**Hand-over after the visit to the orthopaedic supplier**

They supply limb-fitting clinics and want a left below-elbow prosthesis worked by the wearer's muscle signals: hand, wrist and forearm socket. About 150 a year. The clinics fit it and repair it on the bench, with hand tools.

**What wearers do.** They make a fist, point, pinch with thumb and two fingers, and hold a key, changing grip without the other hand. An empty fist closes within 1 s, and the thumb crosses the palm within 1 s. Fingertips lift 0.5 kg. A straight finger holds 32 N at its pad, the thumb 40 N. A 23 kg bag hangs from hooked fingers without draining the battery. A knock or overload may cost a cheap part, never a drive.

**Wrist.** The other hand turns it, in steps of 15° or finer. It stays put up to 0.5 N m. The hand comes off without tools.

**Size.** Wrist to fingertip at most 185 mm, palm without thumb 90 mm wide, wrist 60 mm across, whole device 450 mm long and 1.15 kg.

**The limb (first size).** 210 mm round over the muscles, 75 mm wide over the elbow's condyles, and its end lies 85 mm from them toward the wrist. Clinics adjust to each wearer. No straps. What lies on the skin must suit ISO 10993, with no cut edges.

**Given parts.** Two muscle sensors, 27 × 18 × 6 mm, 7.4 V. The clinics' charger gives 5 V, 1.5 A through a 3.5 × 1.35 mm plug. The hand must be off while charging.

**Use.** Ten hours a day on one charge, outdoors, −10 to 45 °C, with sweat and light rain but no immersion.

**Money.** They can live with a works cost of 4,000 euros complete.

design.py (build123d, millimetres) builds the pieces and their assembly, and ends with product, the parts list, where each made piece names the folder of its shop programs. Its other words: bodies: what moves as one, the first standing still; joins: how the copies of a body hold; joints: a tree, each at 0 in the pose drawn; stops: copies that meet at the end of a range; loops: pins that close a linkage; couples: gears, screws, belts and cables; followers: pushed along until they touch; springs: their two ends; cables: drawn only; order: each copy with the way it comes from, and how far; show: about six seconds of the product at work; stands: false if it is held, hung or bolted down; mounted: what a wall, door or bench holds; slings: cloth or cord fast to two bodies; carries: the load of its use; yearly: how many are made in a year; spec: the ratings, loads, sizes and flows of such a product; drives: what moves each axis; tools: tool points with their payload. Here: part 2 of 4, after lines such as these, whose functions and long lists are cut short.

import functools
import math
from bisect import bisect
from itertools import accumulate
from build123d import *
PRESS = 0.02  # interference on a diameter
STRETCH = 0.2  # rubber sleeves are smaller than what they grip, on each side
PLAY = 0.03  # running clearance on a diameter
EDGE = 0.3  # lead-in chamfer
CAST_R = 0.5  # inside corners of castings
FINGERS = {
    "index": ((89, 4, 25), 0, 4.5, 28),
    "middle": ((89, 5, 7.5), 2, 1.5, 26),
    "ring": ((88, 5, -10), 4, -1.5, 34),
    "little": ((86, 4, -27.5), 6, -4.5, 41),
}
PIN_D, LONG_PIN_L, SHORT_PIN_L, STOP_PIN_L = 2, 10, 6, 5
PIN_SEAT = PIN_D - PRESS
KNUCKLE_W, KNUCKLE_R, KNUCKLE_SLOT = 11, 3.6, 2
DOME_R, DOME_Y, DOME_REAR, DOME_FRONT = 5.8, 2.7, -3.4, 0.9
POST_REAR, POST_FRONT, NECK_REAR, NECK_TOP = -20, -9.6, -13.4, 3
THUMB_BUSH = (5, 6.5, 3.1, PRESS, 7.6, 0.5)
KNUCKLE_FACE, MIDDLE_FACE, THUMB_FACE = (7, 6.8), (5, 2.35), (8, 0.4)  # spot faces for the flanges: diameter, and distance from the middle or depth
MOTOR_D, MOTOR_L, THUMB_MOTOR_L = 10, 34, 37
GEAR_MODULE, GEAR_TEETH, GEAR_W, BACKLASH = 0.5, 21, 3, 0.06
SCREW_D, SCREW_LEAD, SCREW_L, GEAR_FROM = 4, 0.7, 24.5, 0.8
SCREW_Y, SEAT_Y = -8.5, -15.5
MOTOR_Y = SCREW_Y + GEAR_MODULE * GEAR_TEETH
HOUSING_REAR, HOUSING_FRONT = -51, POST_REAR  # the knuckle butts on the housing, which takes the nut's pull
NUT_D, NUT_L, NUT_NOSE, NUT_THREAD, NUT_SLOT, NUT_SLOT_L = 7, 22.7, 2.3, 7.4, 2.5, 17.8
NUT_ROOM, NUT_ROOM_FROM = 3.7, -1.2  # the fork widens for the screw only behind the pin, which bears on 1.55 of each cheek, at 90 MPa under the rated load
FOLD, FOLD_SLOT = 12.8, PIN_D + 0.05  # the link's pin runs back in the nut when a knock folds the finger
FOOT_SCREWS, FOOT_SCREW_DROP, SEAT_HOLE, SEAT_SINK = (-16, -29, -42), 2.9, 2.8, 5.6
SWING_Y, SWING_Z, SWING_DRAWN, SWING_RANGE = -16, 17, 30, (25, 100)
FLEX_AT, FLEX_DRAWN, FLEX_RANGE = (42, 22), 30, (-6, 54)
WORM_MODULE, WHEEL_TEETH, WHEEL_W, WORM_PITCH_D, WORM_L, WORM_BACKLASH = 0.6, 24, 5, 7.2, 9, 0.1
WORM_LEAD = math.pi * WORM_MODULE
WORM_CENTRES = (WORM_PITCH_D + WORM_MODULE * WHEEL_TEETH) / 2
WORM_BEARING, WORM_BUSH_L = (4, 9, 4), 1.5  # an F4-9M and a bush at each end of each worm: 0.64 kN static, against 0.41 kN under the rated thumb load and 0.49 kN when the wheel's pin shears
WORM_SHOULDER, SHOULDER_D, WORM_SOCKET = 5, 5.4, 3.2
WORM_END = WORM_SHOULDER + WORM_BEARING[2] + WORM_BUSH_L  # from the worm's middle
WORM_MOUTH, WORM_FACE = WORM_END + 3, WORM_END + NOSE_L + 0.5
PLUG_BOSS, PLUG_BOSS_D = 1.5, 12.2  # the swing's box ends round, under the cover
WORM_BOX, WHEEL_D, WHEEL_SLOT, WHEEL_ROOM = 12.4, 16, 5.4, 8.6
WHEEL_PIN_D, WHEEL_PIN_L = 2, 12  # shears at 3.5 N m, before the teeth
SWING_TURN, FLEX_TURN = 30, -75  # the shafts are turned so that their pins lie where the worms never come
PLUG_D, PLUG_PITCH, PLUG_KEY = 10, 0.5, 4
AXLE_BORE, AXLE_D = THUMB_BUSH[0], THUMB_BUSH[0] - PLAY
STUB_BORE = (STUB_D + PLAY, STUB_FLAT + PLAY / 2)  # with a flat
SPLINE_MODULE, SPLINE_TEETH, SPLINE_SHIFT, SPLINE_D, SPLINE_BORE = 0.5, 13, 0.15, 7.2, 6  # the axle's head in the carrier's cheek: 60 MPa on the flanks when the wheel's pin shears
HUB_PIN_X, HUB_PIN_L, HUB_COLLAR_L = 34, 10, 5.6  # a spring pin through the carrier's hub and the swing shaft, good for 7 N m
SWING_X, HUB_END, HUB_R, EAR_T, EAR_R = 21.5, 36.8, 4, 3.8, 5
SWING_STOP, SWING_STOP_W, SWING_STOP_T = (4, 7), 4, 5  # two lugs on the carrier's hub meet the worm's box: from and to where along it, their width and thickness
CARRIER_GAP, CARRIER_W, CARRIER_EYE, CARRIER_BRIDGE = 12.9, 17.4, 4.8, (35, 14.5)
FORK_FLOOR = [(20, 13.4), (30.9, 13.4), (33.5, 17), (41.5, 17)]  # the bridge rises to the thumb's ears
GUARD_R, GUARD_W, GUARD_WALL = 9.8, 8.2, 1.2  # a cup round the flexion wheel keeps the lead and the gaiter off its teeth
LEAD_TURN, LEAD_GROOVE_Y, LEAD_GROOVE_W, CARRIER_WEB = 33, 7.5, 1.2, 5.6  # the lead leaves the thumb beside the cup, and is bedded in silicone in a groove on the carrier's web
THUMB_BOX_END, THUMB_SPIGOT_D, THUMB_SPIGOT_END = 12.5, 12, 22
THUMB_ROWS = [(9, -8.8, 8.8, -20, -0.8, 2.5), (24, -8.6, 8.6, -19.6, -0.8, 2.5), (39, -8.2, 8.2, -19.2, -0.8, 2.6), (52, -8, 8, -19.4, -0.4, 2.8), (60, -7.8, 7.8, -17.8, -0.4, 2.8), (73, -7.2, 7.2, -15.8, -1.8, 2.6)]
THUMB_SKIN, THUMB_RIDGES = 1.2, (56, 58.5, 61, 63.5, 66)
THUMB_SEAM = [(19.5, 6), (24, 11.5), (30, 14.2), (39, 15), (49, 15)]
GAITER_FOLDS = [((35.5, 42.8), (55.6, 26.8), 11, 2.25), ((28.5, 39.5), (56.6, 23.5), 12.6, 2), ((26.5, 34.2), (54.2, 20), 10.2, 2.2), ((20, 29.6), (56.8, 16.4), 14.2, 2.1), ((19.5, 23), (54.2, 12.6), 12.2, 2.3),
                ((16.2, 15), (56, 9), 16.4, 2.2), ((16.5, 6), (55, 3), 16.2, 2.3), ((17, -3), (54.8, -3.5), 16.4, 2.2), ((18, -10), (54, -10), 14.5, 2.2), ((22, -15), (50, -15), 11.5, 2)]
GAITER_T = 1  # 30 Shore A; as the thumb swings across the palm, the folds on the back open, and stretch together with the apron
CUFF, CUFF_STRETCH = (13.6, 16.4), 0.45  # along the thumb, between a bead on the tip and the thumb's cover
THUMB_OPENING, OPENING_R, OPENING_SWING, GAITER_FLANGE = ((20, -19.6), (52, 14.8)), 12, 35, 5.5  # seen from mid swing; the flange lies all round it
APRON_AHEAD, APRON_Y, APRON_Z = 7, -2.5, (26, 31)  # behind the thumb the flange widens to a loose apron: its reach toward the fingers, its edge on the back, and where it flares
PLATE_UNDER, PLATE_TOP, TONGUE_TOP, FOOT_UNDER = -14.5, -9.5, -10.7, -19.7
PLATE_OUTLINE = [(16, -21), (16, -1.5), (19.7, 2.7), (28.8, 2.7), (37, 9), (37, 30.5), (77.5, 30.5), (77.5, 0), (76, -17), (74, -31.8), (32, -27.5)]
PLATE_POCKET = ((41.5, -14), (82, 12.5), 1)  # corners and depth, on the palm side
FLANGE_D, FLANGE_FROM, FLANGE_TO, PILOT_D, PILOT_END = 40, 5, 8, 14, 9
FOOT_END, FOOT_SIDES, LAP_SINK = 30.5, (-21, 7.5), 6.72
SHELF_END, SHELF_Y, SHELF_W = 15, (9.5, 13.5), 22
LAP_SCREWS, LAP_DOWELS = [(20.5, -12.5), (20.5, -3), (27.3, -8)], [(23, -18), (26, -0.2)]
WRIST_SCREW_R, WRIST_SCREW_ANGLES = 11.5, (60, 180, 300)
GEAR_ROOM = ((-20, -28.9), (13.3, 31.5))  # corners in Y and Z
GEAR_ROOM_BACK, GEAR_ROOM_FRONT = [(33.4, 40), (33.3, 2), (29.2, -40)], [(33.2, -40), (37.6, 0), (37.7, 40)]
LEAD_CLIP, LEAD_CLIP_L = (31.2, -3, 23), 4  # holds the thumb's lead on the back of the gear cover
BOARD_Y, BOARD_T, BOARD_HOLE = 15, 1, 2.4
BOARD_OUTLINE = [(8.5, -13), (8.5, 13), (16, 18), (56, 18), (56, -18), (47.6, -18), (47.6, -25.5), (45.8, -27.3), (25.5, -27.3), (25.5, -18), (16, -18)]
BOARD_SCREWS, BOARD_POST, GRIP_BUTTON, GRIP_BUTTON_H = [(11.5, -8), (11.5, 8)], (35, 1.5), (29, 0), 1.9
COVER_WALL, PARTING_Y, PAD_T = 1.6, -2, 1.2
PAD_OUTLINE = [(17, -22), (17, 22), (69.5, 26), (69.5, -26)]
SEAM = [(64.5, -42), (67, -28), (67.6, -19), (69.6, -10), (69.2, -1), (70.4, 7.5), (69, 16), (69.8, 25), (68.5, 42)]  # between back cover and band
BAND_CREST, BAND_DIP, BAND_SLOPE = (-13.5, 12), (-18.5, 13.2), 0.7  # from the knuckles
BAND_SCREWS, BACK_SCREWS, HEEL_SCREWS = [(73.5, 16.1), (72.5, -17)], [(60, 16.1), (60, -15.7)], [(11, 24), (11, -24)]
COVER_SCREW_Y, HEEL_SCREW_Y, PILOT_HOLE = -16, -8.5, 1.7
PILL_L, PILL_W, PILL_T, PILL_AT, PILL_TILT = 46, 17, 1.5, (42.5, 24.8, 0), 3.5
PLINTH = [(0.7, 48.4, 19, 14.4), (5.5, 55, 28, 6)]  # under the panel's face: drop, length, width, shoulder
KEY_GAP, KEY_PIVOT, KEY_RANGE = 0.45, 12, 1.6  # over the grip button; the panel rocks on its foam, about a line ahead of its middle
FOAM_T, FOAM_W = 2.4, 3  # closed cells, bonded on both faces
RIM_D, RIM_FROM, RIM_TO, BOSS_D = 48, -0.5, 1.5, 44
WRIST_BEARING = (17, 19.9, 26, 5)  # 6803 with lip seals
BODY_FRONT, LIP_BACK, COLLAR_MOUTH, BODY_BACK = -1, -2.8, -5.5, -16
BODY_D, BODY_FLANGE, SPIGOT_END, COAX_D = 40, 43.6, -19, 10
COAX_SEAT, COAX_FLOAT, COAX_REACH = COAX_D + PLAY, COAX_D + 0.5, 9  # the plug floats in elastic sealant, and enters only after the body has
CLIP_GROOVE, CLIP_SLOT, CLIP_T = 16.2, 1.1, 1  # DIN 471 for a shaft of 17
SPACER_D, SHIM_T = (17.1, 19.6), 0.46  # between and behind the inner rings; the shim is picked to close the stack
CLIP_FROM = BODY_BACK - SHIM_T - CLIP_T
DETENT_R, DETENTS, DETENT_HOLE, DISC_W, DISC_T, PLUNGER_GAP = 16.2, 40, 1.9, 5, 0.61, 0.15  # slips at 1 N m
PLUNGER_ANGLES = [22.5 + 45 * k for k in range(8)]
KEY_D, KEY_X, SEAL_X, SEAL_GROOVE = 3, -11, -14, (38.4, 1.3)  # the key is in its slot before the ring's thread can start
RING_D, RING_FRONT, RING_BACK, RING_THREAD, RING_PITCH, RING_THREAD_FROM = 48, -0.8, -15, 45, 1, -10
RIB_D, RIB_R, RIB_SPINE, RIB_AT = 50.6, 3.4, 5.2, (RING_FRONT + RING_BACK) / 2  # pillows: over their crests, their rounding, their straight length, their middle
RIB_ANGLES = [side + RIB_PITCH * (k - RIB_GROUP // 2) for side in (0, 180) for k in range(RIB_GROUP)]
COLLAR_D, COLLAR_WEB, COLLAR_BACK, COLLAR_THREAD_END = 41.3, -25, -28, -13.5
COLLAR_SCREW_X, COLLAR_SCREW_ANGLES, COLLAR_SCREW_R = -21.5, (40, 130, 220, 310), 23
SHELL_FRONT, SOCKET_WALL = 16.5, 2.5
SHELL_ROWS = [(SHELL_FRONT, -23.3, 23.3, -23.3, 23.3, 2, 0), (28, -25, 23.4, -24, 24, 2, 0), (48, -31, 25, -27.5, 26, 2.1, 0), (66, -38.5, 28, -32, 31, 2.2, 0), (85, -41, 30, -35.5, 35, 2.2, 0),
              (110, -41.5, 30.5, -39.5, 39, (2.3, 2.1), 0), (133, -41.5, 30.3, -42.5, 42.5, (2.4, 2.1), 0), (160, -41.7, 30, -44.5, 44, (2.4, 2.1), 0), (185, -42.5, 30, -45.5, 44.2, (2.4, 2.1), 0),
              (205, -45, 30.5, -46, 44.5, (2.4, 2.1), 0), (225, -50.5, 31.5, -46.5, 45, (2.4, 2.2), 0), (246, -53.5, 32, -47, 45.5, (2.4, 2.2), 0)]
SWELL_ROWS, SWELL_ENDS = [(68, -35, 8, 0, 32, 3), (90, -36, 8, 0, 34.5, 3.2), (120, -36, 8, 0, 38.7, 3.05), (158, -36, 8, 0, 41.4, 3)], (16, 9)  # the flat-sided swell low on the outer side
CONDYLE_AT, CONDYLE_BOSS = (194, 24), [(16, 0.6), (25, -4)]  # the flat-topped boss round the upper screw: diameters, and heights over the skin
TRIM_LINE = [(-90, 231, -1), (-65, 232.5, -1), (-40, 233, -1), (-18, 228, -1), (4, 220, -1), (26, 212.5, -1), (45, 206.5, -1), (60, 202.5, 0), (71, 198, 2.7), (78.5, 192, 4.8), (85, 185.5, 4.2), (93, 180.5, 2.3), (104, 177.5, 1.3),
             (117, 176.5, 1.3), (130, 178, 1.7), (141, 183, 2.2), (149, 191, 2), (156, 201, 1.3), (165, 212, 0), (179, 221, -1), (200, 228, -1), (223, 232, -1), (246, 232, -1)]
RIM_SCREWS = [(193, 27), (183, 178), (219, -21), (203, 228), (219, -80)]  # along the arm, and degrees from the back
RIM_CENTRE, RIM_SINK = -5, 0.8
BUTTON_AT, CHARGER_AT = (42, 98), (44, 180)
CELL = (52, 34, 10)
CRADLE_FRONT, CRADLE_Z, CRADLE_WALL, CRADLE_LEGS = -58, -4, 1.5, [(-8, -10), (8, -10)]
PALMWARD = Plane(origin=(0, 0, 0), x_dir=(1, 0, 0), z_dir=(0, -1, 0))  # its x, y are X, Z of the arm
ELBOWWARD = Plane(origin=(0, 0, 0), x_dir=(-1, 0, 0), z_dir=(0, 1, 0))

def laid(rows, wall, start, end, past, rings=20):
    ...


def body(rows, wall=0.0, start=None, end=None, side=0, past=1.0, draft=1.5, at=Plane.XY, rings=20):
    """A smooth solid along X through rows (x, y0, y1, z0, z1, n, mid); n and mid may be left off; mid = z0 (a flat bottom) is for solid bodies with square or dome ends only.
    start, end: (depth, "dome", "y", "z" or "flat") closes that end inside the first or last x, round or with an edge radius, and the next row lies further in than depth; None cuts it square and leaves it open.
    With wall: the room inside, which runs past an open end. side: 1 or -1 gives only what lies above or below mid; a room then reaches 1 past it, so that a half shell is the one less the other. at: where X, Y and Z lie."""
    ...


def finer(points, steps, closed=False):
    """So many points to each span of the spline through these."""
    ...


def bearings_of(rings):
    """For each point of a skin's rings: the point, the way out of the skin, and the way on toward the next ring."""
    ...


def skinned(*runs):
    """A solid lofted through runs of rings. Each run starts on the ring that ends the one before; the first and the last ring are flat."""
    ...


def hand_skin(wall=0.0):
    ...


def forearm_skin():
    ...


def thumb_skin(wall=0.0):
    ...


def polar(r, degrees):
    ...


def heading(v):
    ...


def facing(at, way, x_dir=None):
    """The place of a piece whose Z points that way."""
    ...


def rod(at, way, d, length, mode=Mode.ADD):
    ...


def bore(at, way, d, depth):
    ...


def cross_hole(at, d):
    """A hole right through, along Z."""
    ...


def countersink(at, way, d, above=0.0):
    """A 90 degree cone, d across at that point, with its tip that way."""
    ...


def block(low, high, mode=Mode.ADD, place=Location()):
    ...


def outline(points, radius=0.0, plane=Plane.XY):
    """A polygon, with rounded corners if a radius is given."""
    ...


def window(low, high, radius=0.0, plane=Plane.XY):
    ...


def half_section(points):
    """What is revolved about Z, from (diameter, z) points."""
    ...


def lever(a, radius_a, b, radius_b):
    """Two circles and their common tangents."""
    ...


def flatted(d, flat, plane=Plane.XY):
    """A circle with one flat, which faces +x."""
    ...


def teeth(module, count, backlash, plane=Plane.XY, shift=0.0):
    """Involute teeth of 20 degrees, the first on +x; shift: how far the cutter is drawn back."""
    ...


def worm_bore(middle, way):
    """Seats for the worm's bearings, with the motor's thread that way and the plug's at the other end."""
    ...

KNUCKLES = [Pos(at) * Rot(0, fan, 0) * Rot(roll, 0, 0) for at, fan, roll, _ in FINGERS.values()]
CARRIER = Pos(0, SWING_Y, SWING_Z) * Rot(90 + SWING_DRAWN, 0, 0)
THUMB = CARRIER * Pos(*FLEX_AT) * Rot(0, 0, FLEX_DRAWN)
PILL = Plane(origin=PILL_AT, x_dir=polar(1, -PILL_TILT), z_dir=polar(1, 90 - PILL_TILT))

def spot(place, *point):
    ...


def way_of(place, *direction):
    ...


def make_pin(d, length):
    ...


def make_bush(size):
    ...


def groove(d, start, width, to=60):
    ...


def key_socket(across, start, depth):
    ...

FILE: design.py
NUT_OUTSIDE = [(NUT_D - 0.65, NUT_NOSE), (NUT_D - 0.05, NUT_NOSE - EDGE), (NUT_D - 0.05, NUT_NOSE - NUT_L + EDGE), (NUT_D - 0.65, NUT_NOSE - NUT_L)]


def nut_slot(width, front, rear, across):
    """A slot along the nut with round ends, as seen from across."""
    with BuildSketch(Plane(origin=(0, 0, (front + rear) / 2), x_dir=(0, 0, 1), z_dir=across)) as slot:
        SlotOverall(front - rear, width)
    return slot.sketch


def nut_pin_slot():
    return nut_slot(FOLD_SLOT, FOLD_SLOT / 2, -FOLD - FOLD_SLOT / 2, (0, 1, 0))


def nut_fork():
    return nut_slot(NUT_SLOT, NUT_NOSE + NUT_SLOT, NUT_ROOM_FROM - NUT_SLOT, (1, 0, 0))


def nut_room():
    """The screw's end runs where this crosses the pin's slot."""
    return nut_slot(NUT_ROOM, NUT_ROOM_FROM, NUT_NOSE - NUT_SLOT_L, (1, 0, 0))


def make_drive_nut():
    with BuildPart() as nut:
        revolve(half_section([(0, NUT_NOSE), *NUT_OUTSIDE, (0, NUT_NOSE - NUT_L)]), Axis.Z)
        bore((0, 0, NUT_NOSE - NUT_L), (0, 0, 1), SCREW_D, NUT_THREAD)
        for slot in (nut_room(), nut_fork(), nut_pin_slot()):
            extrude(slot, NUT_D, both=True, mode=Mode.SUBTRACT)
    return nut.part


def make_spur_gear():
    with BuildPart() as gear:
        extrude(teeth(GEAR_MODULE, GEAR_TEETH, BACKLASH), GEAR_W, dir=(0, 0, 1))
        extrude(flatted(*STUB_BORE), GEAR_W, mode=Mode.SUBTRACT)
    return gear.part


# ---- Thumb

WORM_D, WORM_ROOT = WORM_PITCH_D + 2 * WORM_MODULE, WORM_PITCH_D - 2.5 * WORM_MODULE
WORM_JOURNAL = WORM_BEARING[0] - PLAY
WORM_HALF = [(WORM_JOURNAL - 0.4, WORM_END), (WORM_JOURNAL, WORM_END - 0.2), (WORM_JOURNAL, WORM_SHOULDER), (SHOULDER_D, WORM_SHOULDER), (SHOULDER_D, WORM_L / 2), (WORM_D - 1, WORM_L / 2), (WORM_D, WORM_L / 2 - 0.5)]


def worm_gap(d):
    """The width of the worm's groove at that diameter."""
    return WORM_LEAD / 2 + (d - WORM_PITCH_D) * math.tan(math.radians(20))


def make_worm():
    gap = half_section([(d, side * worm_gap(d) / 2) for d, side in ((WORM_ROOT, -1), (WORM_D + 0.4, -1), (WORM_D + 0.4, 1), (WORM_ROOT, 1))])
    turn = Solid.sweep(gap.face(), Wire([Edge.make_helix(WORM_LEAD, WORM_LEAD, WORM_PITCH_D / 2)]), is_frenet=True)
    with BuildPart() as worm:
        revolve(half_section([(0, WORM_END), *WORM_HALF, *((d, -z) for d, z in WORM_HALF[::-1]), (0, -WORM_END)]).rotate(Axis.Z, 90), Axis.Z)
        for k in range(-3, 3):
            add(Pos(0, 0, k * WORM_LEAD) * turn, mode=Mode.SUBTRACT)
        extrude(flatted(*STUB_BORE, Plane.XY.offset(WORM_END)), -WORM_SOCKET, mode=Mode.SUBTRACT)
    return worm.part


def make_worm_bush():
    return make_tube(*WORM_BEARING[:2], WORM_BUSH_L)


def throat(z):
    """How far the teeth rise round the worm at z, and by how many degrees they follow its lead."""
    wrap = math.atan2(2 * z, WORM_PITCH_D)
    return WORM_PITCH_D / 2 * (1 / math.cos(wrap) - 1), math.degrees(wrap) / WHEEL_TEETH


def make_worm_wheel():
    levels = [(z, *throat(z)) for z in (WHEEL_W * k / 4 for k in range(-2, 3))]
    with BuildPart() as wheel:
        loft([teeth(WORM_MODULE, WHEEL_TEETH, WORM_BACKLASH, Plane.XY.offset(z).rotated((0, 0, twist)), rise) for z, rise, twist in levels])
        Cylinder(WHEEL_D / 2, 2 * WHEEL_W, rotation=(0, 0, 180 / WHEEL_TEETH), mode=Mode.INTERSECT)
        cross_hole((0, 0), AXLE_BORE)
        bore((0, -WHEEL_D, 0), (0, 1, 0), WHEEL_PIN_D - PRESS, 2 * WHEEL_D)
    return wheel.part


def make_wheel_pin():
    return make_pin(WHEEL_PIN_D, WHEEL_PIN_L)


PLUG_L = WORM_MOUTH - WORM_END
PLUG_NOSE, PLUG_THREAD_L = 8.8, 2.2  # the tapered nose reaches the bush before the thread runs onto the tap's lead
PLUG_OUTSIDE = [(PLUG_NOSE, PLUG_L), (PLUG_D, PLUG_THREAD_L), (PLUG_D, 0)]
PLUG_RECESS = (5.5, 0.5)  # clears the worm's end


def make_bearing_plug():
    with BuildPart() as plug:
        revolve(half_section([(0, PLUG_L), *PLUG_OUTSIDE, (0, 0)]), Axis.Z)
        bore((0, 0, PLUG_L), (0, 0, -1), *PLUG_RECESS)
        key_socket(PLUG_KEY, 0, PLUG_L)
    return plug.part


EAR_FROM = SWING_X - WHEEL_SLOT / 2 - EAR_T
LUG_FROM = HUB_END + 0.2
SWING_SHAFT_L, AXLE_HEAD = LUG_FROM + EAR_T - EAR_FROM, (CARRIER_W + CARRIER_GAP) / 2
# Cross holes: place along the shaft, direction, diameter
SWING_SHAFT_HOLES = [(SWING_X - EAR_FROM, 90, WHEEL_PIN_D + PRESS), (HUB_PIN_X - EAR_FROM, 90 - SWING_TURN, PIN_D)]
AXLE_HOLES = [(CARRIER_W / 2, 90, WHEEL_PIN_D + PRESS)]
SHAFT_NOSE = [(AXLE_D - 2 * EDGE, 0), (AXLE_D, EDGE)]
SWING_SHAFT_OUTSIDE = [*SHAFT_NOSE, (AXLE_D, SWING_SHAFT_L - EDGE), (AXLE_D - 2 * EDGE, SWING_SHAFT_L)]
AXLE_OUTSIDE = [*SHAFT_NOSE, (AXLE_D, AXLE_HEAD), (SPLINE_D, AXLE_HEAD), (SPLINE_D, CARRIER_W)]


def make_shaft(outside, holes):
    with BuildPart() as shaft:
        revolve(half_section([(0, 0), *outside, (0, outside[-1][1])]), Axis.Z)
        for z, angle, d in holes:
            bore(Vector(0, 0, z) - polar(AXLE_D, angle), polar(1, angle), d, 2 * AXLE_D)
    return shaft.part


def make_swing_shaft():
    return make_shaft(SWING_SHAFT_OUTSIDE, SWING_SHAFT_HOLES)


def make_thumb_axle():
    with BuildPart() as axle:
        add(make_shaft(AXLE_OUTSIDE, AXLE_HOLES))
        extrude(teeth(SPLINE_MODULE, SPLINE_TEETH, PLAY, shift=SPLINE_SHIFT), CARRIER_W, dir=(0, 0, 1), mode=Mode.INTERSECT)
    return axle.part


def spline_hole():
    with BuildSketch() as hole:
        add(teeth(SPLINE_MODULE, SPLINE_TEETH, 0, shift=SPLINE_SHIFT), rotation=FLEX_TURN)
        Circle(SPLINE_D / 2 + 0.1, mode=Mode.INTERSECT)
        Circle(SPLINE_BORE / 2)
    return hole.sketch


def make_thumb_bush():
    return make_bush(THUMB_BUSH)


HUB_FROM = SWING_X + WHEEL_W / 2


def carrier_fork():
    """Room for the thumb, for its wheel in the cup, and on both sides of the cup; open outward."""
    (x, y), bridge_end = FLEX_AT, FORK_FLOOR[-1][0]
    with BuildPart(mode=Mode.PRIVATE) as room:
        with BuildSketch():
            add(outline([*FORK_FLOOR, (bridge_end, y), (55, y), (55, 50), (20, 50)]))
            with Locations(FLEX_AT):
                Circle(EAR_R + 0.4)
        extrude(amount=CARRIER_GAP / 2, both=True)
        with BuildPart() as cup:
            with Locations(FLEX_AT):
                Cylinder(GUARD_R - GUARD_WALL, GUARD_W - 2 * GUARD_WALL, rotation=(0, 0, 90))
            fillet(cup.edges().filter_by(GeomType.CIRCLE), CAST_R)
        for z in (GUARD_W / 2, -CARRIER_GAP / 2):
            block((bridge_end, y - GUARD_R + 2, z), (x + CARRIER_EYE + 1, y, z + (CARRIER_GAP - GUARD_W) / 2))
    return room.part


def swing_stop(swing, side):
    """A lug whose flat lies on the worm's box at that swing; its flanks run the way the wax leaves its die."""
    heel, toe = (Vector(WORM_CENTRES - WORM_BOX / 2, side * along).rotate(Axis.Z, -90 - swing) for along in SWING_STOP)
    back = heel.X + SWING_STOP_W
    return outline([(heel.X, 0), (heel.X, heel.Y), (toe.X, toe.Y), (back, toe.Y), (back, 0)], plane=Plane.YZ.offset(HUB_FROM))


def make_thumb_carrier(machined=True):
    collar_from = HUB_END - HUB_COLLAR_L
    with BuildPart() as carrier:
        extrude(lever(CARRIER_BRIDGE, 4.2, FLEX_AT, CARRIER_EYE), CARRIER_W / 2, both=True)
        with Locations(FLEX_AT):
            Cylinder(GUARD_R, GUARD_W)
        extrude(outline([(HUB_FROM + 3, 0), (HUB_END, 0), (HUB_END, 14), (31, 14)]), CARRIER_WEB / 2, both=True)
        rod((HUB_FROM, 0, 0), (1, 0, 0), 2 * HUB_R, HUB_END - HUB_FROM)
        rod((collar_from, 0, 0), (1, 0, 0), HUB_PIN_L, HUB_COLLAR_L)
        for swing, side in zip(SWING_RANGE, (1, -1)):
            extrude(swing_stop(swing, side), SWING_STOP_T)
        block((collar_from, 0, -GUARD_W / 2), (HUB_END, FORK_FLOOR[0][1], 0))
        with BuildSketch(Plane.YZ.offset(collar_from)):
            with Locations((LEAD_GROOVE_Y, -GUARD_W / 2)):
                SlotOverall(2 * LEAD_GROOVE_W, LEAD_GROOVE_W, rotation=90)
        extrude(amount=HUB_COLLAR_L, mode=Mode.SUBTRACT)
        add(carrier_fork(), mode=Mode.SUBTRACT)
        if machined:
            bore((HUB_FROM, 0, 0), (1, 0, 0), AXLE_BORE, HUB_END - HUB_FROM)
            cross_hole((HUB_PIN_X, 0), PIN_D)
            cross_hole(FLEX_AT, AXLE_BORE)
            extrude(Pos(FLEX_AT) * spline_hole(), CARRIER_W, dir=(0, 0, 1), mode=Mode.SUBTRACT)
    return carrier.part


def thumb_side():
    """The worm's box below its axis, with the ears."""
    floor = WORM_CENTRES - WORM_BOX / 2
    with BuildSketch() as side:
        add(window((-WORM_MOUTH, floor), (THUMB_BOX_END, WORM_CENTRES)))
        add(window((-EAR_R, 0), (EAR_R, WORM_CENTRES)))
        fillet([v for v in side.vertices() if Vector(abs(v.X), v.Y) == Vector(EAR_R, floor)], 2.5)
        Circle(EAR_R)
    return side.sketch


def make_thumb_body():
    with BuildPart() as thumb:
        rod((-WORM_MOUTH, WORM_CENTRES, 0), (1, 0, 0), WORM_BOX, WORM_MOUTH + THUMB_BOX_END)
        extrude(thumb_side(), WORM_BOX / 2, both=True)
        rod((THUMB_BOX_END, WORM_CENTRES, 0), (1, 0, 0), THUMB_SPIGOT_D, THUMB_SPIGOT_END - THUMB_BOX_END)
        bore((WORM_FACE, WORM_CENTRES, 0), (1, 0, 0), MOTOR_D + 0.2, THUMB_SPIGOT_END)
        extrude(window((-WHEEL_ROOM, -WHEEL_SLOT / 2), (WHEEL_ROOM, WHEEL_SLOT / 2), 2.5, PALMWARD), WHEEL_ROOM - 0.4, both=True, mode=Mode.SUBTRACT)
        worm_bore((0, WORM_CENTRES, 0), (1, 0, 0))
        cross_hole((0, 0), THUMB_BUSH[1])
        for way in (1, -1):
            bore((0, 0, way * WORM_BOX / 2), (0, 0, -way), *THUMB_FACE)
    return thumb.part


LEAD_WAY = Pos(0, WORM_CENTRES) * Rot(LEAD_TURN, 0, 0)  # on the motor's axis; the lead lies toward its -Y


def make_thumb_tip():
    floor, motor_end = WORM_CENTRES - WORM_BOX / 2, WORM_FACE + THUMB_MOTOR_L
    with BuildPart() as tip:
        add(thumb_skin(THUMB_SKIN / 2))
        block((CUFF[0] - 0.2, -20, -20), (80, 30, 20), Mode.SUBTRACT)  # leaves the bead behind the gaiter's cuff
        add(thumb_skin(THUMB_SKIN))
        block((0, -20, -20), (THUMB_BOX_END, 30, 20), Mode.SUBTRACT)
        block((THUMB_BOX_END - 2.5, floor - 1.3, -2.5), (THUMB_BOX_END + 1, floor - 0.1, 3.5))  # a key under the body's flat
        bore((THUMB_BOX_END, WORM_CENTRES, 0), (1, 0, 0), THUMB_SPIGOT_D + 0.2, THUMB_SPIGOT_END - THUMB_BOX_END + 0.3)
        bore((THUMB_BOX_END, WORM_CENTRES, 0), (1, 0, 0), MOTOR_D + 0.6, motor_end - THUMB_BOX_END + 2)
        block((0, -WORM_CENTRES, -1.2), (motor_end + 1, 0, 1.2), Mode.SUBTRACT, LEAD_WAY)  # way for the motor's lead
    return tip.part


def thumb_outside():
    """The covered thumb with its grip ridges, nail, pad and the seam along each side."""
    with BuildPart(mode=Mode.PRIVATE) as marks:
        for x in THUMB_RIDGES:
            extrude(outline([(x - 2, -2), (x - 1, -2), (x + 1.5, 6), (x + 0.5, 6)]), 12, both=True)
        extrude(window((50, -5.8), (66, 5.8), 4, PALMWARD.offset(-13.5)), -10)
        extrude(window((20, -6), (52, 6), 4.5, PALMWARD.offset(-6)), 10)
        with BuildSketch():
            with BuildLine():
                upper, lower = (Spline(*((x + shift, y - shift) for x, y in THUMB_SEAM)) for shift in (0, 0.7))
                Line(upper @ 0, lower @ 0)
                Line(upper @ 1, lower @ 1)
            make_face()
        extrude(amount=12, both=True)
        add(thumb_skin(THUMB_SKIN / 3), mode=Mode.SUBTRACT)
    return thumb_skin().cut(*marks.solids())


def make_thumb_cover():
    with BuildPart() as cover:
        add(thumb_outside())
        add(thumb_skin(THUMB_SKIN + STRETCH), mode=Mode.SUBTRACT)
        block((0, -20, -20), (CUFF[1] + 0.1, 30, 20), Mode.SUBTRACT)
    return cover.part


def gaiter_ring(outer, inner, half, fullness):
    """Points round one fold."""
    middle, reach = (Vector(outer) + inner) / 2, (Vector(outer) - inner) / 2
    return [middle + (reach * way.X + Vector(0, 0, half * way.Y)) / (abs(way.X) ** fullness + abs(way.Y) ** fullness) ** (1 / fullness) for way in (polar(1, 15 * k) for k in range(24))]


def cuff_ring(x, sunk):
    """The thumb's outline at x, so far under its skin, in the carrier's frame."""
    near, far = THUMB_ROWS[:2]
    _, _, half, back, pad, fullness = (a + (b - a) * (x - near[0]) / (far[0] - near[0]) for a, b in zip(near, far))
    return gaiter_ring(*(spot(CARRIER.inverse() * THUMB, x, y) for y in (-back - sunk, sunk - pad)), half - sunk, fullness)


@functools.cache
def gaiter_skin(inside=False):
    """Round folds that fan from the cuff down into the palm, in the carrier's frame; or the room inside, behind the cuff."""
    folds = [cuff_ring(CUFF[0], 0), *(gaiter_ring(*fold) for fold in GAITER_FOLDS)]
    middle = list(zip(*(finer(seam, 3) for seam in zip(*folds))))
    rings = [[point + out * GAITER_T * (0.5 - inside) for point, out, _ in ring] for ring in bearings_of(middle)]
    cuff = [cuff_ring(CUFF[0], GAITER_T / 2), rings[1]] if inside else [cuff_ring(CUFF[1], -0.1), cuff_ring(CUFF[0] + 1, -0.55)]
    return skinned([*cuff, *rings[2:-2], folds[-1]])

def gaiter_cuff():
    """The bore of the cuff, which grips the thumb."""
    return skinned([cuff_ring(x, THUMB_SKIN + CUFF_STRETCH) for x in (CUFF[1] + 1, CUFF[0] - 1)])


def thumb_opening(grow=0.0, ahead=0.0):
    """What the thumb carrier and its lead sweep through the palm, in the carrier's frame."""
    (x0, y0), (x1, y1) = THUMB_OPENING
    return Rot(OPENING_SWING, 0, 0) * extrude(window((x0 - grow, y0 - grow), (x1 + grow + ahead, y1 + grow), OPENING_R + grow, PALMWARD.offset(8)), -40, mode=Mode.PRIVATE)


def gaiter_flange():
    rear, front = THUMB_OPENING[0][0] - GAITER_FLANGE, THUMB_OPENING[1][0] + GAITER_FLANGE
    reach, low = front + APRON_AHEAD, SWING_Z + 5
    apron = [(rear, low), (front - 0.2, low), (front - 0.2, APRON_Z[0]), (reach, APRON_Z[1]), (reach, 50), (rear, 50)]
    with BuildPart(mode=Mode.PRIVATE) as flange:
        add(CARRIER * thumb_opening(GAITER_FLANGE))
        extrude(outline(apron, plane=PALMWARD), 40)
        extrude(window((rear + 0.2, -50), (reach - 0.2, APRON_Y), 8), 50, both=True, mode=Mode.INTERSECT)
        add(hand_skin(-GAITER_T), mode=Mode.INTERSECT)
    return CARRIER.inverse() * flange.part


def make_thumb_gaiter():
    with BuildPart() as gaiter:
        add(gaiter_skin())
        block((0, -20, -30), (70, GAITER_FOLDS[-2][0][1] + 1.5, 30), Mode.SUBTRACT)
        add(gaiter_flange())
        add(gaiter_skin(inside=True), mode=Mode.SUBTRACT)
        add(gaiter_cuff(), mode=Mode.SUBTRACT)
        add(CARRIER.inverse() * hand_skin(), mode=Mode.SUBTRACT)
    return gaiter.part


# ---- Chassis

SWING_WORM = (SWING_X, SWING_Y + WORM_CENTRES, SWING_Z)


def ear_web():
    """The ear for the swing shaft, tied to the foot and to the worm's box; its x, y are Y, Z of the arm."""
    floor, near, far = SWING_WORM[1] - WORM_BOX / 2, SWING_Z - WORM_FACE, SWING_Z + WORM_MOUTH
    corners = [Vector(PLATE_UNDER, near), Vector(floor, SWING_Z + EAR_R)]
    with BuildSketch() as web:
        add(outline([(FOOT_UNDER, 0), (PLATE_UNDER, 0), (PLATE_UNDER, near), (0, near), (0, far), (floor, far), (floor, SWING_Z + EAR_R), (SWING_Y, SWING_Z + EAR_R),
                     (SWING_Y - EAR_R, SWING_Z), (FOOT_UNDER, FOOT_SIDES[1])]))
        fillet([v for v in web.vertices() if Vector(v) in corners], 2.5)
        with Locations((SWING_Y, SWING_Z)):
            Circle(EAR_R)
    return web.sketch


def swing_slot():
    return window((SWING_X - WHEEL_SLOT / 2, SWING_Z - WHEEL_ROOM), (SWING_X + WHEEL_SLOT / 2, SWING_Z + WHEEL_ROOM), 2.5, PALMWARD.offset(-SWING_Y))


def make_rear_chassis():
    half, worm_y = WORM_BOX / 2, SWING_WORM[1]
    with BuildPart() as chassis:
        block((FLANGE_TO, worm_y - half, SWING_Z - WORM_FACE), (SWING_X + half, worm_y + half, SWING_Z + WORM_MOUTH))
        block((FLANGE_TO, FOOT_UNDER, FOOT_SIDES[0]), (FOOT_END, PLATE_UNDER, FOOT_SIDES[1]))
        block((FLANGE_TO, SHELF_Y[0], -SHELF_W / 2), (SHELF_END, SHELF_Y[1], SHELF_W / 2))
        extrude(Plane.YZ.offset(FLANGE_TO) * ear_web(), EAR_FROM + EAR_T - FLANGE_TO)
        with BuildSketch(Plane.YZ):  # the hand narrows toward the wrist
            Circle(FLANGE_D)
            Circle(FLANGE_D / 2, mode=Mode.SUBTRACT)
        extrude(amount=EAR_FROM, mode=Mode.SUBTRACT)
        block((0, -20, SWING_Z + WORM_MOUTH - PLUG_BOSS), (FOOT_END, 20, 40), Mode.SUBTRACT)
        rod((SWING_X, worm_y, SWING_Z + WORM_MOUTH), (0, 0, -1), PLUG_BOSS_D, PLUG_BOSS)
        rod((FLANGE_FROM, 0, 0), (1, 0, 0), FLANGE_D, FLANGE_TO - FLANGE_FROM)
        bore((0, 0, 0), (1, 0, 0), PILOT_D, PILOT_END)  # the wrist lead passes through
        countersink((FLANGE_FROM, 0, 0), (1, 0, 0), PILOT_D + 2 * EDGE)
        for angle in WRIST_SCREW_ANGLES:
            bore(Plane.YZ.from_local_coords(polar(WRIST_SCREW_R, angle)), (1, 0, 0), 3.4, FLANGE_TO)
        extrude(swing_slot(), 0.4 - WHEEL_ROOM, mode=Mode.SUBTRACT)
        worm_bore(SWING_WORM, (0, 0, -1))
        bore((EAR_FROM + EAR_T, SWING_Y, SWING_Z), (-1, 0, 0), THUMB_BUSH[1], EAR_T)
        bore((EAR_FROM + EAR_T, SWING_Y, SWING_Z), (-1, 0, 0), *THUMB_FACE)
        for x, z in LAP_SCREWS:
            bore((x, PLATE_UNDER, z), (0, -1, 0), 3, 10)
        for x, z in LAP_DOWELS:
            bore((x, PLATE_UNDER, z), (0, -1, 0), PIN_SEAT, 10)
        for x, z in BOARD_SCREWS:
            bore((x, SHELF_Y[0], z), (0, 1, 0), 2, SHELF_Y[1] - SHELF_Y[0])
    return chassis.part


SEAT_W = KNUCKLE_W + 0.2


def finger_seat():
    return window((HOUSING_REAR - 4, -SEAT_W / 2), (0, SEAT_W / 2), 3.5, PALMWARD.offset(-SEAT_Y))


def make_front_chassis():
    with BuildPart() as chassis:
        extrude(outline(PLATE_OUTLINE, 3.5, PALMWARD.offset(-PLATE_TOP)), PLATE_TOP - PLATE_UNDER)
        block((0, TONGUE_TOP, -40), (LUG_FROM + EAR_T, 0, 40), Mode.SUBTRACT)
        block((LUG_FROM, SWING_Y - EAR_R, SWING_Z - EAR_R), (LUG_FROM + EAR_T, TONGUE_TOP, SWING_Z + EAR_R))
        extrude(window(*PLATE_POCKET[:2], 3.5, PALMWARD.offset(-PLATE_UNDER)), -PLATE_POCKET[2], mode=Mode.SUBTRACT)
        for knuckle in KNUCKLES:
            extrude(knuckle * finger_seat(), SEAT_Y, mode=Mode.SUBTRACT)
            for x in FOOT_SCREWS:
                head, up = spot(knuckle, x, SEAT_Y - FOOT_SCREW_DROP, 0), way_of(knuckle, 0, 1, 0)
                bore(head, up, SEAT_HOLE, 5)
                countersink(head, up, SEAT_SINK, above=1.8)
        bore((LUG_FROM, SWING_Y, SWING_Z), (1, 0, 0), THUMB_BUSH[1], EAR_T + 0.5)
        bore((LUG_FROM, SWING_Y, SWING_Z), (1, 0, 0), *THUMB_FACE)
        for x, z in LAP_SCREWS:
            bore((x, 0, z), (0, -1, 0), 3.4, 20)
            countersink((x, TONGUE_TOP, z), (0, -1, 0), LAP_SINK)
        for x, z in LAP_DOWELS:
            bore((x, 0, z), (0, -1, 0), PIN_D + PLAY, 20)
        for x, z in BAND_SCREWS + BACK_SCREWS:
            bore((x, 0, z), (0, -1, 0), 2.5, 20)
    return chassis.part


def make_gear_cover():
    wall, (low, high) = 1, GEAR_ROOM
    with BuildPart() as cover:
        extrude(window((low[0], low[1] - wall), (high[0] + wall, high[1] + wall), 7, Plane.YZ), 50)
        extrude(outline([*((x - wall, z) for x, z in GEAR_ROOM_BACK), *GEAR_ROOM_FRONT], plane=PALMWARD.offset(-PLATE_TOP)), -30, mode=Mode.INTERSECT)
        for x, z in BOARD_SCREWS:  # rails that carry the main board
            block((FLANGE_TO + 0.5, SHELF_Y[1], z - 2.5), (BOARD_POST[0], BOARD_Y, z + 2.5))
            bore((x, 0, z), (0, 1, 0), BOARD_HOLE, 20)
        with BuildSketch(PALMWARD.offset(-LEAD_CLIP[1])):
            with Locations((LEAD_CLIP[0], LEAD_CLIP[2])):
                RectangleRounded(3.4, 3.2, 0.8)
                Circle(LEAD_GROOVE_W / 2, mode=Mode.SUBTRACT)
                Rectangle(2, 0.7, align=(Align.MAX, Align.CENTER), mode=Mode.SUBTRACT)
        extrude(amount=-LEAD_CLIP_L)
        with BuildPart(mode=Mode.SUBTRACT):
            extrude(window(low, high, 7 - wall, Plane.YZ), 50)
            extrude(outline([*GEAR_ROOM_BACK, (50, -40), (50, 40)], plane=PALMWARD), 30, both=True, mode=Mode.INTERSECT)
        rod((BOARD_POST[0], BOARD_Y, BOARD_POST[1]), (0, -1, 0), 4.6, 5)
        bore((BOARD_POST[0], BOARD_Y, BOARD_POST[1]), (0, -1, 0), PILOT_HOLE, 5)
    return cover.part


def make_main_board():
    with BuildPart() as board:
        extrude(outline(BOARD_OUTLINE), BOARD_T)
        for x, z in [*BOARD_SCREWS, BOARD_POST]:
            cross_hole((x, -z), BOARD_HOLE)
    return board.part


# ---- Covers of the hand

PALM_SIDE = ((-5, -40, -50), (100, PARTING_Y, 50))


def ahead_of_seam(gap):
    with BuildSketch(PALMWARD) as plan:
        with BuildLine():
            seam = Spline(*((x + gap, z) for x, z in SEAM))
            Polyline(seam @ 1, (100, SEAM[-1][1]), (100, SEAM[0][1]), seam @ 0)
        make_face()
    return plan.sketch


def posts(points, low, high, size):
    """Screw posts that end inside the wall of the covers."""
    with BuildPart(mode=Mode.PRIVATE) as columns:
        with BuildSketch(PALMWARD.offset(-high)):
            with Locations(*points):
                RectangleRounded(*size, min(size) / 2 - 0.1)
        extrude(amount=high - low)
        add(hand_skin(COVER_WALL / 2), mode=Mode.INTERSECT)
    return columns.part


def plinth(length, width, shoulder):
    """A level of the plinth under the panel: round toward the wrist, and drawn to a point from its shoulders toward the knuckles."""
    half, rear = width / 2, (width - length) / 2
    with BuildSketch() as level:
        with BuildLine():
            ThreePointArc((rear, half), (-length / 2, 0), (rear, -half))
            for side in (half, -half):
                flank = Line((rear, side), (shoulder, side))
                TangentArc(flank @ 1, (length / 2, 0), tangent=(1, 0))
        make_face()
    return level.sketch


def make_back_cover():
    with BuildPart() as cover:
        add(hand_skin())
        loft([PILL.offset(-drop) * plinth(*size) for drop, *size in PLINTH])
        add(hand_skin(COVER_WALL), mode=Mode.SUBTRACT)
        with BuildSketch(PILL.offset(-1.4)):
            SlotOverall(PILL_L + 2.4, PILL_W + 2.4)
        extrude(amount=-FOAM_T - 1.4)
        block(*PALM_SIDE, Mode.SUBTRACT)
        extrude(ahead_of_seam(0), 40, both=True, mode=Mode.SUBTRACT)
        with BuildSketch(PILL):
            SlotOverall(PILL_L + 0.4, PILL_W + 0.4)
        extrude(amount=-PILL_T - FOAM_T, mode=Mode.SUBTRACT)
        with BuildSketch(PILL):
            SlotOverall(PILL_L - 2 * FOAM_W, PILL_W - 2 * FOAM_W)
        extrude(amount=-8, mode=Mode.SUBTRACT)
        add(posts(BACK_SCREWS, PLATE_TOP, 30, (6, 4.2)))
        add(posts(HEEL_SCREWS, PARTING_Y, 30, (6, 6)))
        for (x, z), y in [*((p, PLATE_TOP) for p in BACK_SCREWS), *((p, PARTING_Y) for p in HEEL_SCREWS)]:
            bore((x, y, z), (0, 1, 0), PILOT_HOLE, 8)
    return cover.part


def band_waves():
    """What lies above the band's face, which rises over each knuckle and dips between them."""
    points = [spot(KNUCKLES[0], -18, 13, 18), spot(KNUCKLES[0], -17.5, 13, 9)]
    for left, right in zip(KNUCKLES, KNUCKLES[1:]):
        points += [spot(left, *BAND_CREST), (spot(left, *BAND_DIP) + spot(right, *BAND_DIP)) / 2]
    points += [spot(KNUCKLES[-1], *BAND_CREST), spot(KNUCKLES[-1], -17.5, 13, -9), spot(KNUCKLES[-1], -18, 13, -18)]
    with BuildSketch(Plane.YZ.offset(60)) as waves:
        with BuildLine():
            wave = Spline(*((p.Y + BAND_SLOPE * (p.X - 60), p.Z) for p in points))
            Polyline(wave @ 1, (50, points[-1].Z), (50, points[0].Z), wave @ 0)
        make_face()
    return Solid.extrude(waves.sketch.face(), Vector(1, -BAND_SLOPE) * 30)


def make_knuckle_band():
    half = KNUCKLE_W / 2 + 0.3
    with BuildPart() as band:
        add(hand_skin())
        extrude(ahead_of_seam(0.2), 40, both=True, mode=Mode.INTERSECT)
        block(*PALM_SIDE, Mode.SUBTRACT)
        add(band_waves(), mode=Mode.SUBTRACT)
        for knuckle, (_, _, roll, _) in zip(KNUCKLES, FINGERS.values()):
            for top, front in ((MOTOR_Y + MOTOR_D / 2 + 1.4, NECK_REAR), (NECK_TOP + 0.3, 10)):  # flared, so that the band goes straight down over the rolled knuckles
                flare = (20 + top) * math.tan(math.radians(roll))
                notch = outline([(top, -half), (top, half), (-20, half + max(flare, 0)), (-20, min(flare, 0) - half)], plane=Plane.YZ.offset(-30))
                extrude(knuckle * notch, 30 + front, mode=Mode.SUBTRACT)
            extrude(knuckle * window((DOME_REAR - DOME_R - 0.3, -DOME_R - 0.5), (20, DOME_R + 0.5), DOME_R - 0.5, PALMWARD), 20, both=True, mode=Mode.SUBTRACT)
            extrude(knuckle * outline([(POST_FRONT, -20), (POST_FRONT, -5), (-5.2, 2), (-5.2, 20), (10, 20), (10, -20)]), 13, both=True, mode=Mode.SUBTRACT)
        for x, z in BAND_SCREWS:
            rod((x, PLATE_TOP, z), (0, 1, 0), 4.4, PARTING_Y - PLATE_TOP + 1)
            bore((x, PLATE_TOP, z), (0, 1, 0), PILOT_HOLE, 8)
    return band.part


def make_pill_panel():
    with BuildPart() as panel:
        with BuildSketch():
            SlotOverall(PILL_L, PILL_W)
        extrude(amount=-PILL_T)
        fillet(panel.edges().group_by(Axis.Z)[-1], 0.7)
        button = PILL.to_local_coords(Vector(GRIP_BUTTON[0], BOARD_Y + BOARD_T + GRIP_BUTTON_H + KEY_GAP, GRIP_BUTTON[1]))
        rod(button, (0, 0, 1), 2.5, -button.Z - 1)  # stem over the grip button
    return panel.part


def make_panel_gasket():
    with BuildPart() as gasket:
        with BuildSketch():
            SlotOverall(PILL_L, PILL_W)
            SlotOverall(PILL_L - 2 * FOAM_W, PILL_W - 2 * FOAM_W, mode=Mode.SUBTRACT)
        extrude(amount=FOAM_T / 2, both=True)
    return gasket.part


def make_palm_cover():
    with BuildPart(mode=Mode.PRIVATE) as room:
        add(hand_skin(COVER_WALL))
        for knuckle in KNUCKLES:
            block((POST_FRONT - 1.4, -40, -13), (20, 30, 13), Mode.SUBTRACT, knuckle)
    with BuildPart() as cover:
        add(hand_skin())
        block(*PALM_SIDE, Mode.INTERSECT)
        add(room.part, mode=Mode.SUBTRACT)
        for knuckle in KNUCKLES:
            block((POST_FRONT, -40, -13), (20, 30, 13), Mode.SUBTRACT, knuckle)
            block((-16, SEAT_Y - 0.3, -KNUCKLE_W / 2 - 0.9), (0, 10, KNUCKLE_W / 2 + 0.9), Mode.SUBTRACT, knuckle)
        add(posts(BAND_SCREWS + BACK_SCREWS, -30, PLATE_UNDER, (7, 7)))
        add(posts(HEEL_SCREWS, -30, PARTING_Y, (7, 7)))
        add(CARRIER * thumb_opening(ahead=2), mode=Mode.SUBTRACT)  # long enough to be hooked over the wheel's cup
        for (x, z), y in [*((p, COVER_SCREW_Y) for p in BAND_SCREWS + BACK_SCREWS), *((p, HEEL_SCREW_Y) for p in HEEL_SCREWS)]:
            bore((x, y, z), (0, 1, 0), 2.6, 10)
            bore((x, y, z), (0, -1, 0), 4.8, 20)
    return cover.part


def make_palm_pad():
    with BuildPart() as pad:
        add(hand_skin(-PAD_T))
        with BuildSketch(PALMWARD):
            add(outline(PAD_OUTLINE, 6))
            with Locations(*BACK_SCREWS):  # for the driver
                Circle(2.5, mode=Mode.SUBTRACT)
        extrude(amount=40, mode=Mode.INTERSECT)
        add(hand_skin(), mode=Mode.SUBTRACT)
        add(CARRIER * thumb_opening(GAITER_FLANGE + 0.3), mode=Mode.SUBTRACT)
    return pad.part


# ---- Wrist

PLATE_FRONT = [(PILOT_D - 0.6, FLANGE_FROM + 2), (PILOT_D - PLAY, FLANGE_FROM + 1.7), (PILOT_D - PLAY, FLANGE_FROM), (BOSS_D - 1, FLANGE_FROM), (BOSS_D, FLANGE_FROM - 0.5), (BOSS_D, RIM_TO), (RIM_D - 0.6, RIM_TO), (RIM_D, RIM_TO - EDGE)]
PLATE_BACK = [(WRIST_BEARING[0] - 1, SPIGOT_END), (WRIST_BEARING[0], SPIGOT_END + 0.5), (WRIST_BEARING[0], BODY_FRONT), (19, BODY_FRONT), (19, RIM_FROM), (RIM_D - 0.6, RIM_FROM), (RIM_D, RIM_FROM + EDGE)]
DISC_BED = [2 * DETENT_R + side * (DISC_W + 0.3) for side in (-1, 1)]


def make_wrist_plate():
    with BuildPart() as plate:
        revolve(half_section([(COAX_SEAT, FLANGE_FROM + 2), *PLATE_FRONT, *PLATE_BACK[::-1], (COAX_SEAT, SPIGOT_END)]), Axis.Z)
        groove(CLIP_GROOVE, CLIP_FROM, CLIP_SLOT)
        for angle in WRIST_SCREW_ANGLES:
            cross_hole(polar(WRIST_SCREW_R, angle), 3)
        groove(DISC_BED[0], RIM_FROM, DISC_T, to=DISC_BED[1])
    return plate.part


def make_detent_disc():
    with BuildPart() as disc:
        Cylinder(DETENT_R + DISC_W / 2, DISC_T)
        Hole(DETENT_R - DISC_W / 2)
        with PolarLocations(DETENT_R, DETENTS):
            Hole(DETENT_HOLE / 2)
    return disc.part


SPACER_L = BODY_FRONT - BODY_BACK - 2 * WRIST_BEARING[3]


def make_wrist_spacer():
    return make_tube(*SPACER_D, SPACER_L)


def make_wrist_shim():
    return make_tube(*SPACER_D, SHIM_T)


BODY_NOSE = [(BODY_D - 0.65, BODY_FRONT), (BODY_D - 0.05, BODY_FRONT - EDGE), (BODY_D - 0.05, LIP_BACK), (BODY_FLANGE, LIP_BACK)]
BODY_TAIL = [(BODY_D - 1.05, BODY_BACK), (BODY_D - 0.05, BODY_BACK + 0.8), (BODY_D - 0.05, COLLAR_MOUTH), (BODY_FLANGE, COLLAR_MOUTH)]
BODY_WAIST, KEY_FROM = 23.5, 15.5


def bearing_seat(face, inward):
    outside, width = WRIST_BEARING[2] - PRESS / 2, WRIST_BEARING[3]
    return [(outside + 2 * EDGE, face), (outside, face + inward * EDGE), (outside, face + inward * width), (BODY_WAIST, face + inward * width)]


def make_coupling_body():
    with BuildPart() as coupling:
        revolve(half_section([*BODY_NOSE, *BODY_TAIL[::-1], *bearing_seat(BODY_BACK, 1), *bearing_seat(BODY_FRONT, -1)[::-1]]), Axis.Z)
        groove(SEAL_GROOVE[0], SEAL_X - SEAL_GROOVE[1] / 2, SEAL_GROOVE[1])
        for angle in PLUNGER_ANGLES:
            bore(polar(DETENT_R, angle), (0, 0, -1), 4, 20)
        bore((KEY_FROM, 0, KEY_X), (1, 0, 0), KEY_D - PRESS, 10)
        bore((KEY_FROM, 0, KEY_X), (-1, 0, 0), KEY_D - 0.2, 0.6)  # run-out for the reamer
    return coupling.part


RING_OUTSIDE = [(RING_D - 1.4, RING_BACK), (RING_D, RING_BACK + 0.7), (RING_D, RING_FRONT - 0.7), (RING_D - 1.4, RING_FRONT)]
RING_LIP, RING_RELIEF = BODY_D + 0.4, (RING_THREAD + 0.2, LIP_BACK - 2, 2)


def ring_rib():
    """A pillow on +X, round on all sides."""
    spine = RIB_D / 2 - RIB_R
    with BuildPart(mode=Mode.PRIVATE) as rib:
        with BuildSketch(Plane.XZ):
            with Locations((spine, RIB_AT)):
                SlotCenterToCenter(RIB_SPINE, 2 * RIB_R, rotation=90)
                Rectangle(2 * RIB_R, 20, align=(Align.MAX, Align.CENTER), mode=Mode.INTERSECT)
        revolve(axis=Axis((spine, 0, 0), (0, 0, 1)))
    return rib.part


def make_wrist_ring():
    skirt, rib = RING_RELIEF[0], ring_rib()
    with BuildPart() as ring:
        revolve(half_section([(0, RING_BACK), *RING_OUTSIDE, (0, RING_FRONT)]).rotate(Axis.Z, 90), Axis.Z)
        add([Rot(0, 0, angle) * rib for angle in RIB_ANGLES])
        inside = [(RING_LIP, RING_FRONT), (RING_LIP, LIP_BACK), (RING_THREAD, LIP_BACK), (RING_THREAD, RING_THREAD_FROM), (skirt, RING_THREAD_FROM), (skirt, RING_BACK)]
        revolve(half_section([(0, RING_FRONT), *inside, (0, RING_BACK)]), Axis.Z, mode=Mode.SUBTRACT)
        groove(*RING_RELIEF, to=RING_LIP)
    return ring.part


COLLAR_RELIEF = (RING_THREAD - 1.6, COLLAR_THREAD_END - 2, 2)
COLLAR_FRONT = [(RING_THREAD - 1.4, COLLAR_MOUTH), (RING_THREAD, COLLAR_MOUTH - 0.7), (RING_THREAD, COLLAR_RELIEF[1]), (46.6, COLLAR_RELIEF[1]), (46.6, -SHELL_FRONT)]
COLLAR_TAIL = [(COLLAR_D - 1.6, COLLAR_BACK), (COLLAR_D, COLLAR_BACK + 0.8), (COLLAR_D, -SHELL_FRONT)]
KEY_SLOT, KEY_FUNNEL = (KEY_D + 0.1, KEY_X - KEY_D / 2 - 0.2), 2  # width, floor; the chamfers that catch the key
SEAL_CLEAR, SEAL_RAMP = BODY_D + 0.6, 0.6  # the bore stands back from the O-ring at the edges of the funnel and of the slot's floor
COLLAR_INSIDE = [(BODY_D + 0.8, COLLAR_MOUTH), (SEAL_CLEAR, COLLAR_MOUTH - KEY_FUNNEL), (BODY_D, COLLAR_MOUTH - KEY_FUNNEL - SEAL_RAMP),
                 (BODY_D, BODY_BACK + 0.5), (BODY_D - 1, BODY_BACK - 0.3), (32, BODY_BACK - 0.3), (32, COLLAR_WEB), (COAX_FLOAT, COLLAR_WEB)]
COLLAR_UNDERCUT = [(BODY_D, KEY_SLOT[1] + EDGE + SEAL_RAMP), (SEAL_CLEAR, KEY_SLOT[1] + EDGE), (SEAL_CLEAR, KEY_SLOT[1]), (BODY_D, KEY_SLOT[1] - SEAL_RAMP)]


def make_wrist_collar():
    mouth = KEY_SLOT[0] / 2 + KEY_FUNNEL
    with BuildPart() as collar:
        revolve(half_section([*COLLAR_FRONT, *COLLAR_TAIL[::-1], (COAX_FLOAT, COLLAR_BACK), *COLLAR_INSIDE[::-1]]), Axis.Z)
        revolve(half_section(COLLAR_UNDERCUT), Axis.Z, mode=Mode.SUBTRACT)
        block((0, -KEY_SLOT[0] / 2, KEY_SLOT[1]), (30, KEY_SLOT[0] / 2, 0), Mode.SUBTRACT)
        extrude(outline([(-mouth, COLLAR_MOUTH), (0, COLLAR_MOUTH - mouth), (mouth, COLLAR_MOUTH)], plane=Plane.YZ), 30, mode=Mode.SUBTRACT)
        for angle in COLLAR_SCREW_ANGLES:
            bore((0, 0, COLLAR_SCREW_X), polar(1, angle), 2.5, 30)
        for leg in CRADLE_LEGS:
            bore(leg, (0, 0, -1), 2.5, 30)
    return collar.part


# ---- Forearm

@functools.cache
def on_forearm(along, angle, centre=0, sunk=0.0):
    """A place on the shell's skin, with Z outward."""
    start, outward = Vector(-along, 0, centre), Plane.YZ.from_local_coords(polar(1, angle))
    point, normal = max(forearm_skin().find_intersection_points(Axis(start, outward)), key=lambda hit: (hit[0] - start).dot(outward))
    normal = normal if normal.dot(outward) > 0 else -normal
    return facing(point - normal * sunk, normal, normal.cross(Vector(1, 0, 0)))


def rim_seats():
    return [on_forearm(*screw, RIM_CENTRE, RIM_SINK) for screw in RIM_SCREWS]


def collar_seats():
    return [Plane.YZ.location * facing(polar(COLLAR_SCREW_R, angle) + Vector(0, 0, COLLAR_SCREW_X), polar(1, angle)) for angle in COLLAR_SCREW_ANGLES]


def button_seat():
    return on_forearm(*BUTTON_AT, sunk=1.6)


def charger_seat():
    return on_forearm(*CHARGER_AT, sunk=0.8)


def on_rows(rows, along, angle):
    """The point of a lofted body at so many degrees from the back, about the middle of its section."""
    k = min(max(bisect([row[0] for row in rows], along), 1), len(rows) - 1)
    near, far = ((*row[:5], *row[5]) for row in rows[k - 1:k + 1])
    _, low, high, palm, back, *fullness = (a + (b - a) * (along - near[0]) / (far[0] - near[0]) for a, b in zip(near, far))
    way = polar(1, angle)
    half, power = (back, fullness[0]) if way.X > 0 else (palm, fullness[1])
    reach = (abs(way.X / half) ** power + abs(2 * way.Y / (high - low)) ** power) ** (-1 / power)
    return Vector(-along, reach * way.X, (low + high) / 2 + reach * way.Y)


@functools.cache
def trim_stations():
    """Round the shell's edge: its point, the way outward, the way into the opening, and the lip's height."""
    rows = laid(SHELL_ROWS, 0, None, None, 0, 30)
    ways = [way.normalized() for way in finer([polar(1, angle) for angle, _, _ in TRIM_LINE], 2, closed=True)]
    sizes = finer([(along, high, polar(1, angle).X) for angle, along, high in TRIM_LINE], 2, closed=True)
    edge = [on_rows(rows, size.X, heading(way)) for way, size in zip(ways, sizes)]
    outward = [Plane.YZ.from_local_coords(way) for way in ways]
    return [(point, out, out.cross(edge[k - 1] - edge[(k + 1) % len(edge)]).normalized(), size.Y) for k, (point, out, size) in enumerate(zip(edge, outward, sizes))]


def beyond_trim():
    """All that lies behind the shell's edge."""
    inner, outer = ([point + out * reach for point, out, _, _ in trim_stations()] for reach in (-12, 12))
    flat = lambda ring, x, share: [Vector(x, p.Y * share, p.Z * share) for p in ring]
    return skinned([flat(inner, -160, 0.5), inner], [inner, outer], [outer, flat(outer, -270, 1.15)])


CRADLE_SIDE, CRADLE_HALF = CELL[2] + 1 + CRADLE_WALL / 2, CELL[1] / 2 + 0.5  # each cell has room to swell
PANEL_T = 2  # under the power button and the charge socket


def shell_holes():
    """Seat, hole and spot face."""
    return [(button_seat(), 16.5, 18.5), (charger_seat(), 8.2, 10.6), *((seat, 4.5, 8) for seat in rim_seats()), *((seat, 2.9, 5) for seat in collar_seats())]


def toward_side(seat):
    """A seat's plane, with its x toward that side of the arm which the seat faces."""
    out = Plane(seat).z_dir
    return Plane(seat.position, Vector(0, math.copysign(1, out.Y), 0) - out * abs(out.Y), out)


def spot_face(seat, d, height=3):
    """A flat seat without undercut: dished, or open toward the side where it lies near the seam."""
    flare = math.acos(abs(Plane(seat).z_dir.Y)) + math.radians(5)
    if flare < math.radians(70):
        return seat * Solid.make_cone(d / 2, d / 2 + height * math.tan(flare), height)
    return extrude(window((-d / 2, -d / 2), (20, d / 2), d / 2 - 0.1, toward_side(seat)), height, mode=Mode.PRIVATE)


def shell_outside():
    (top_d, top), (foot_d, foot) = CONDYLE_BOSS
    with BuildPart(mode=Mode.PRIVATE) as outside:
        add(forearm_skin())
        add(body(SWELL_ROWS, 0, *((depth, "dome") for depth in SWELL_ENDS), draft=0, at=ELBOWWARD))
        add(on_forearm(*CONDYLE_AT, RIM_CENTRE, -foot) * Solid.make_cone(foot_d / 2, top_d / 2, top - foot))
        add([spot_face(seat, head) for seat, _, head in shell_holes()], mode=Mode.SUBTRACT)  # their flanks lean outward
    return outside.part
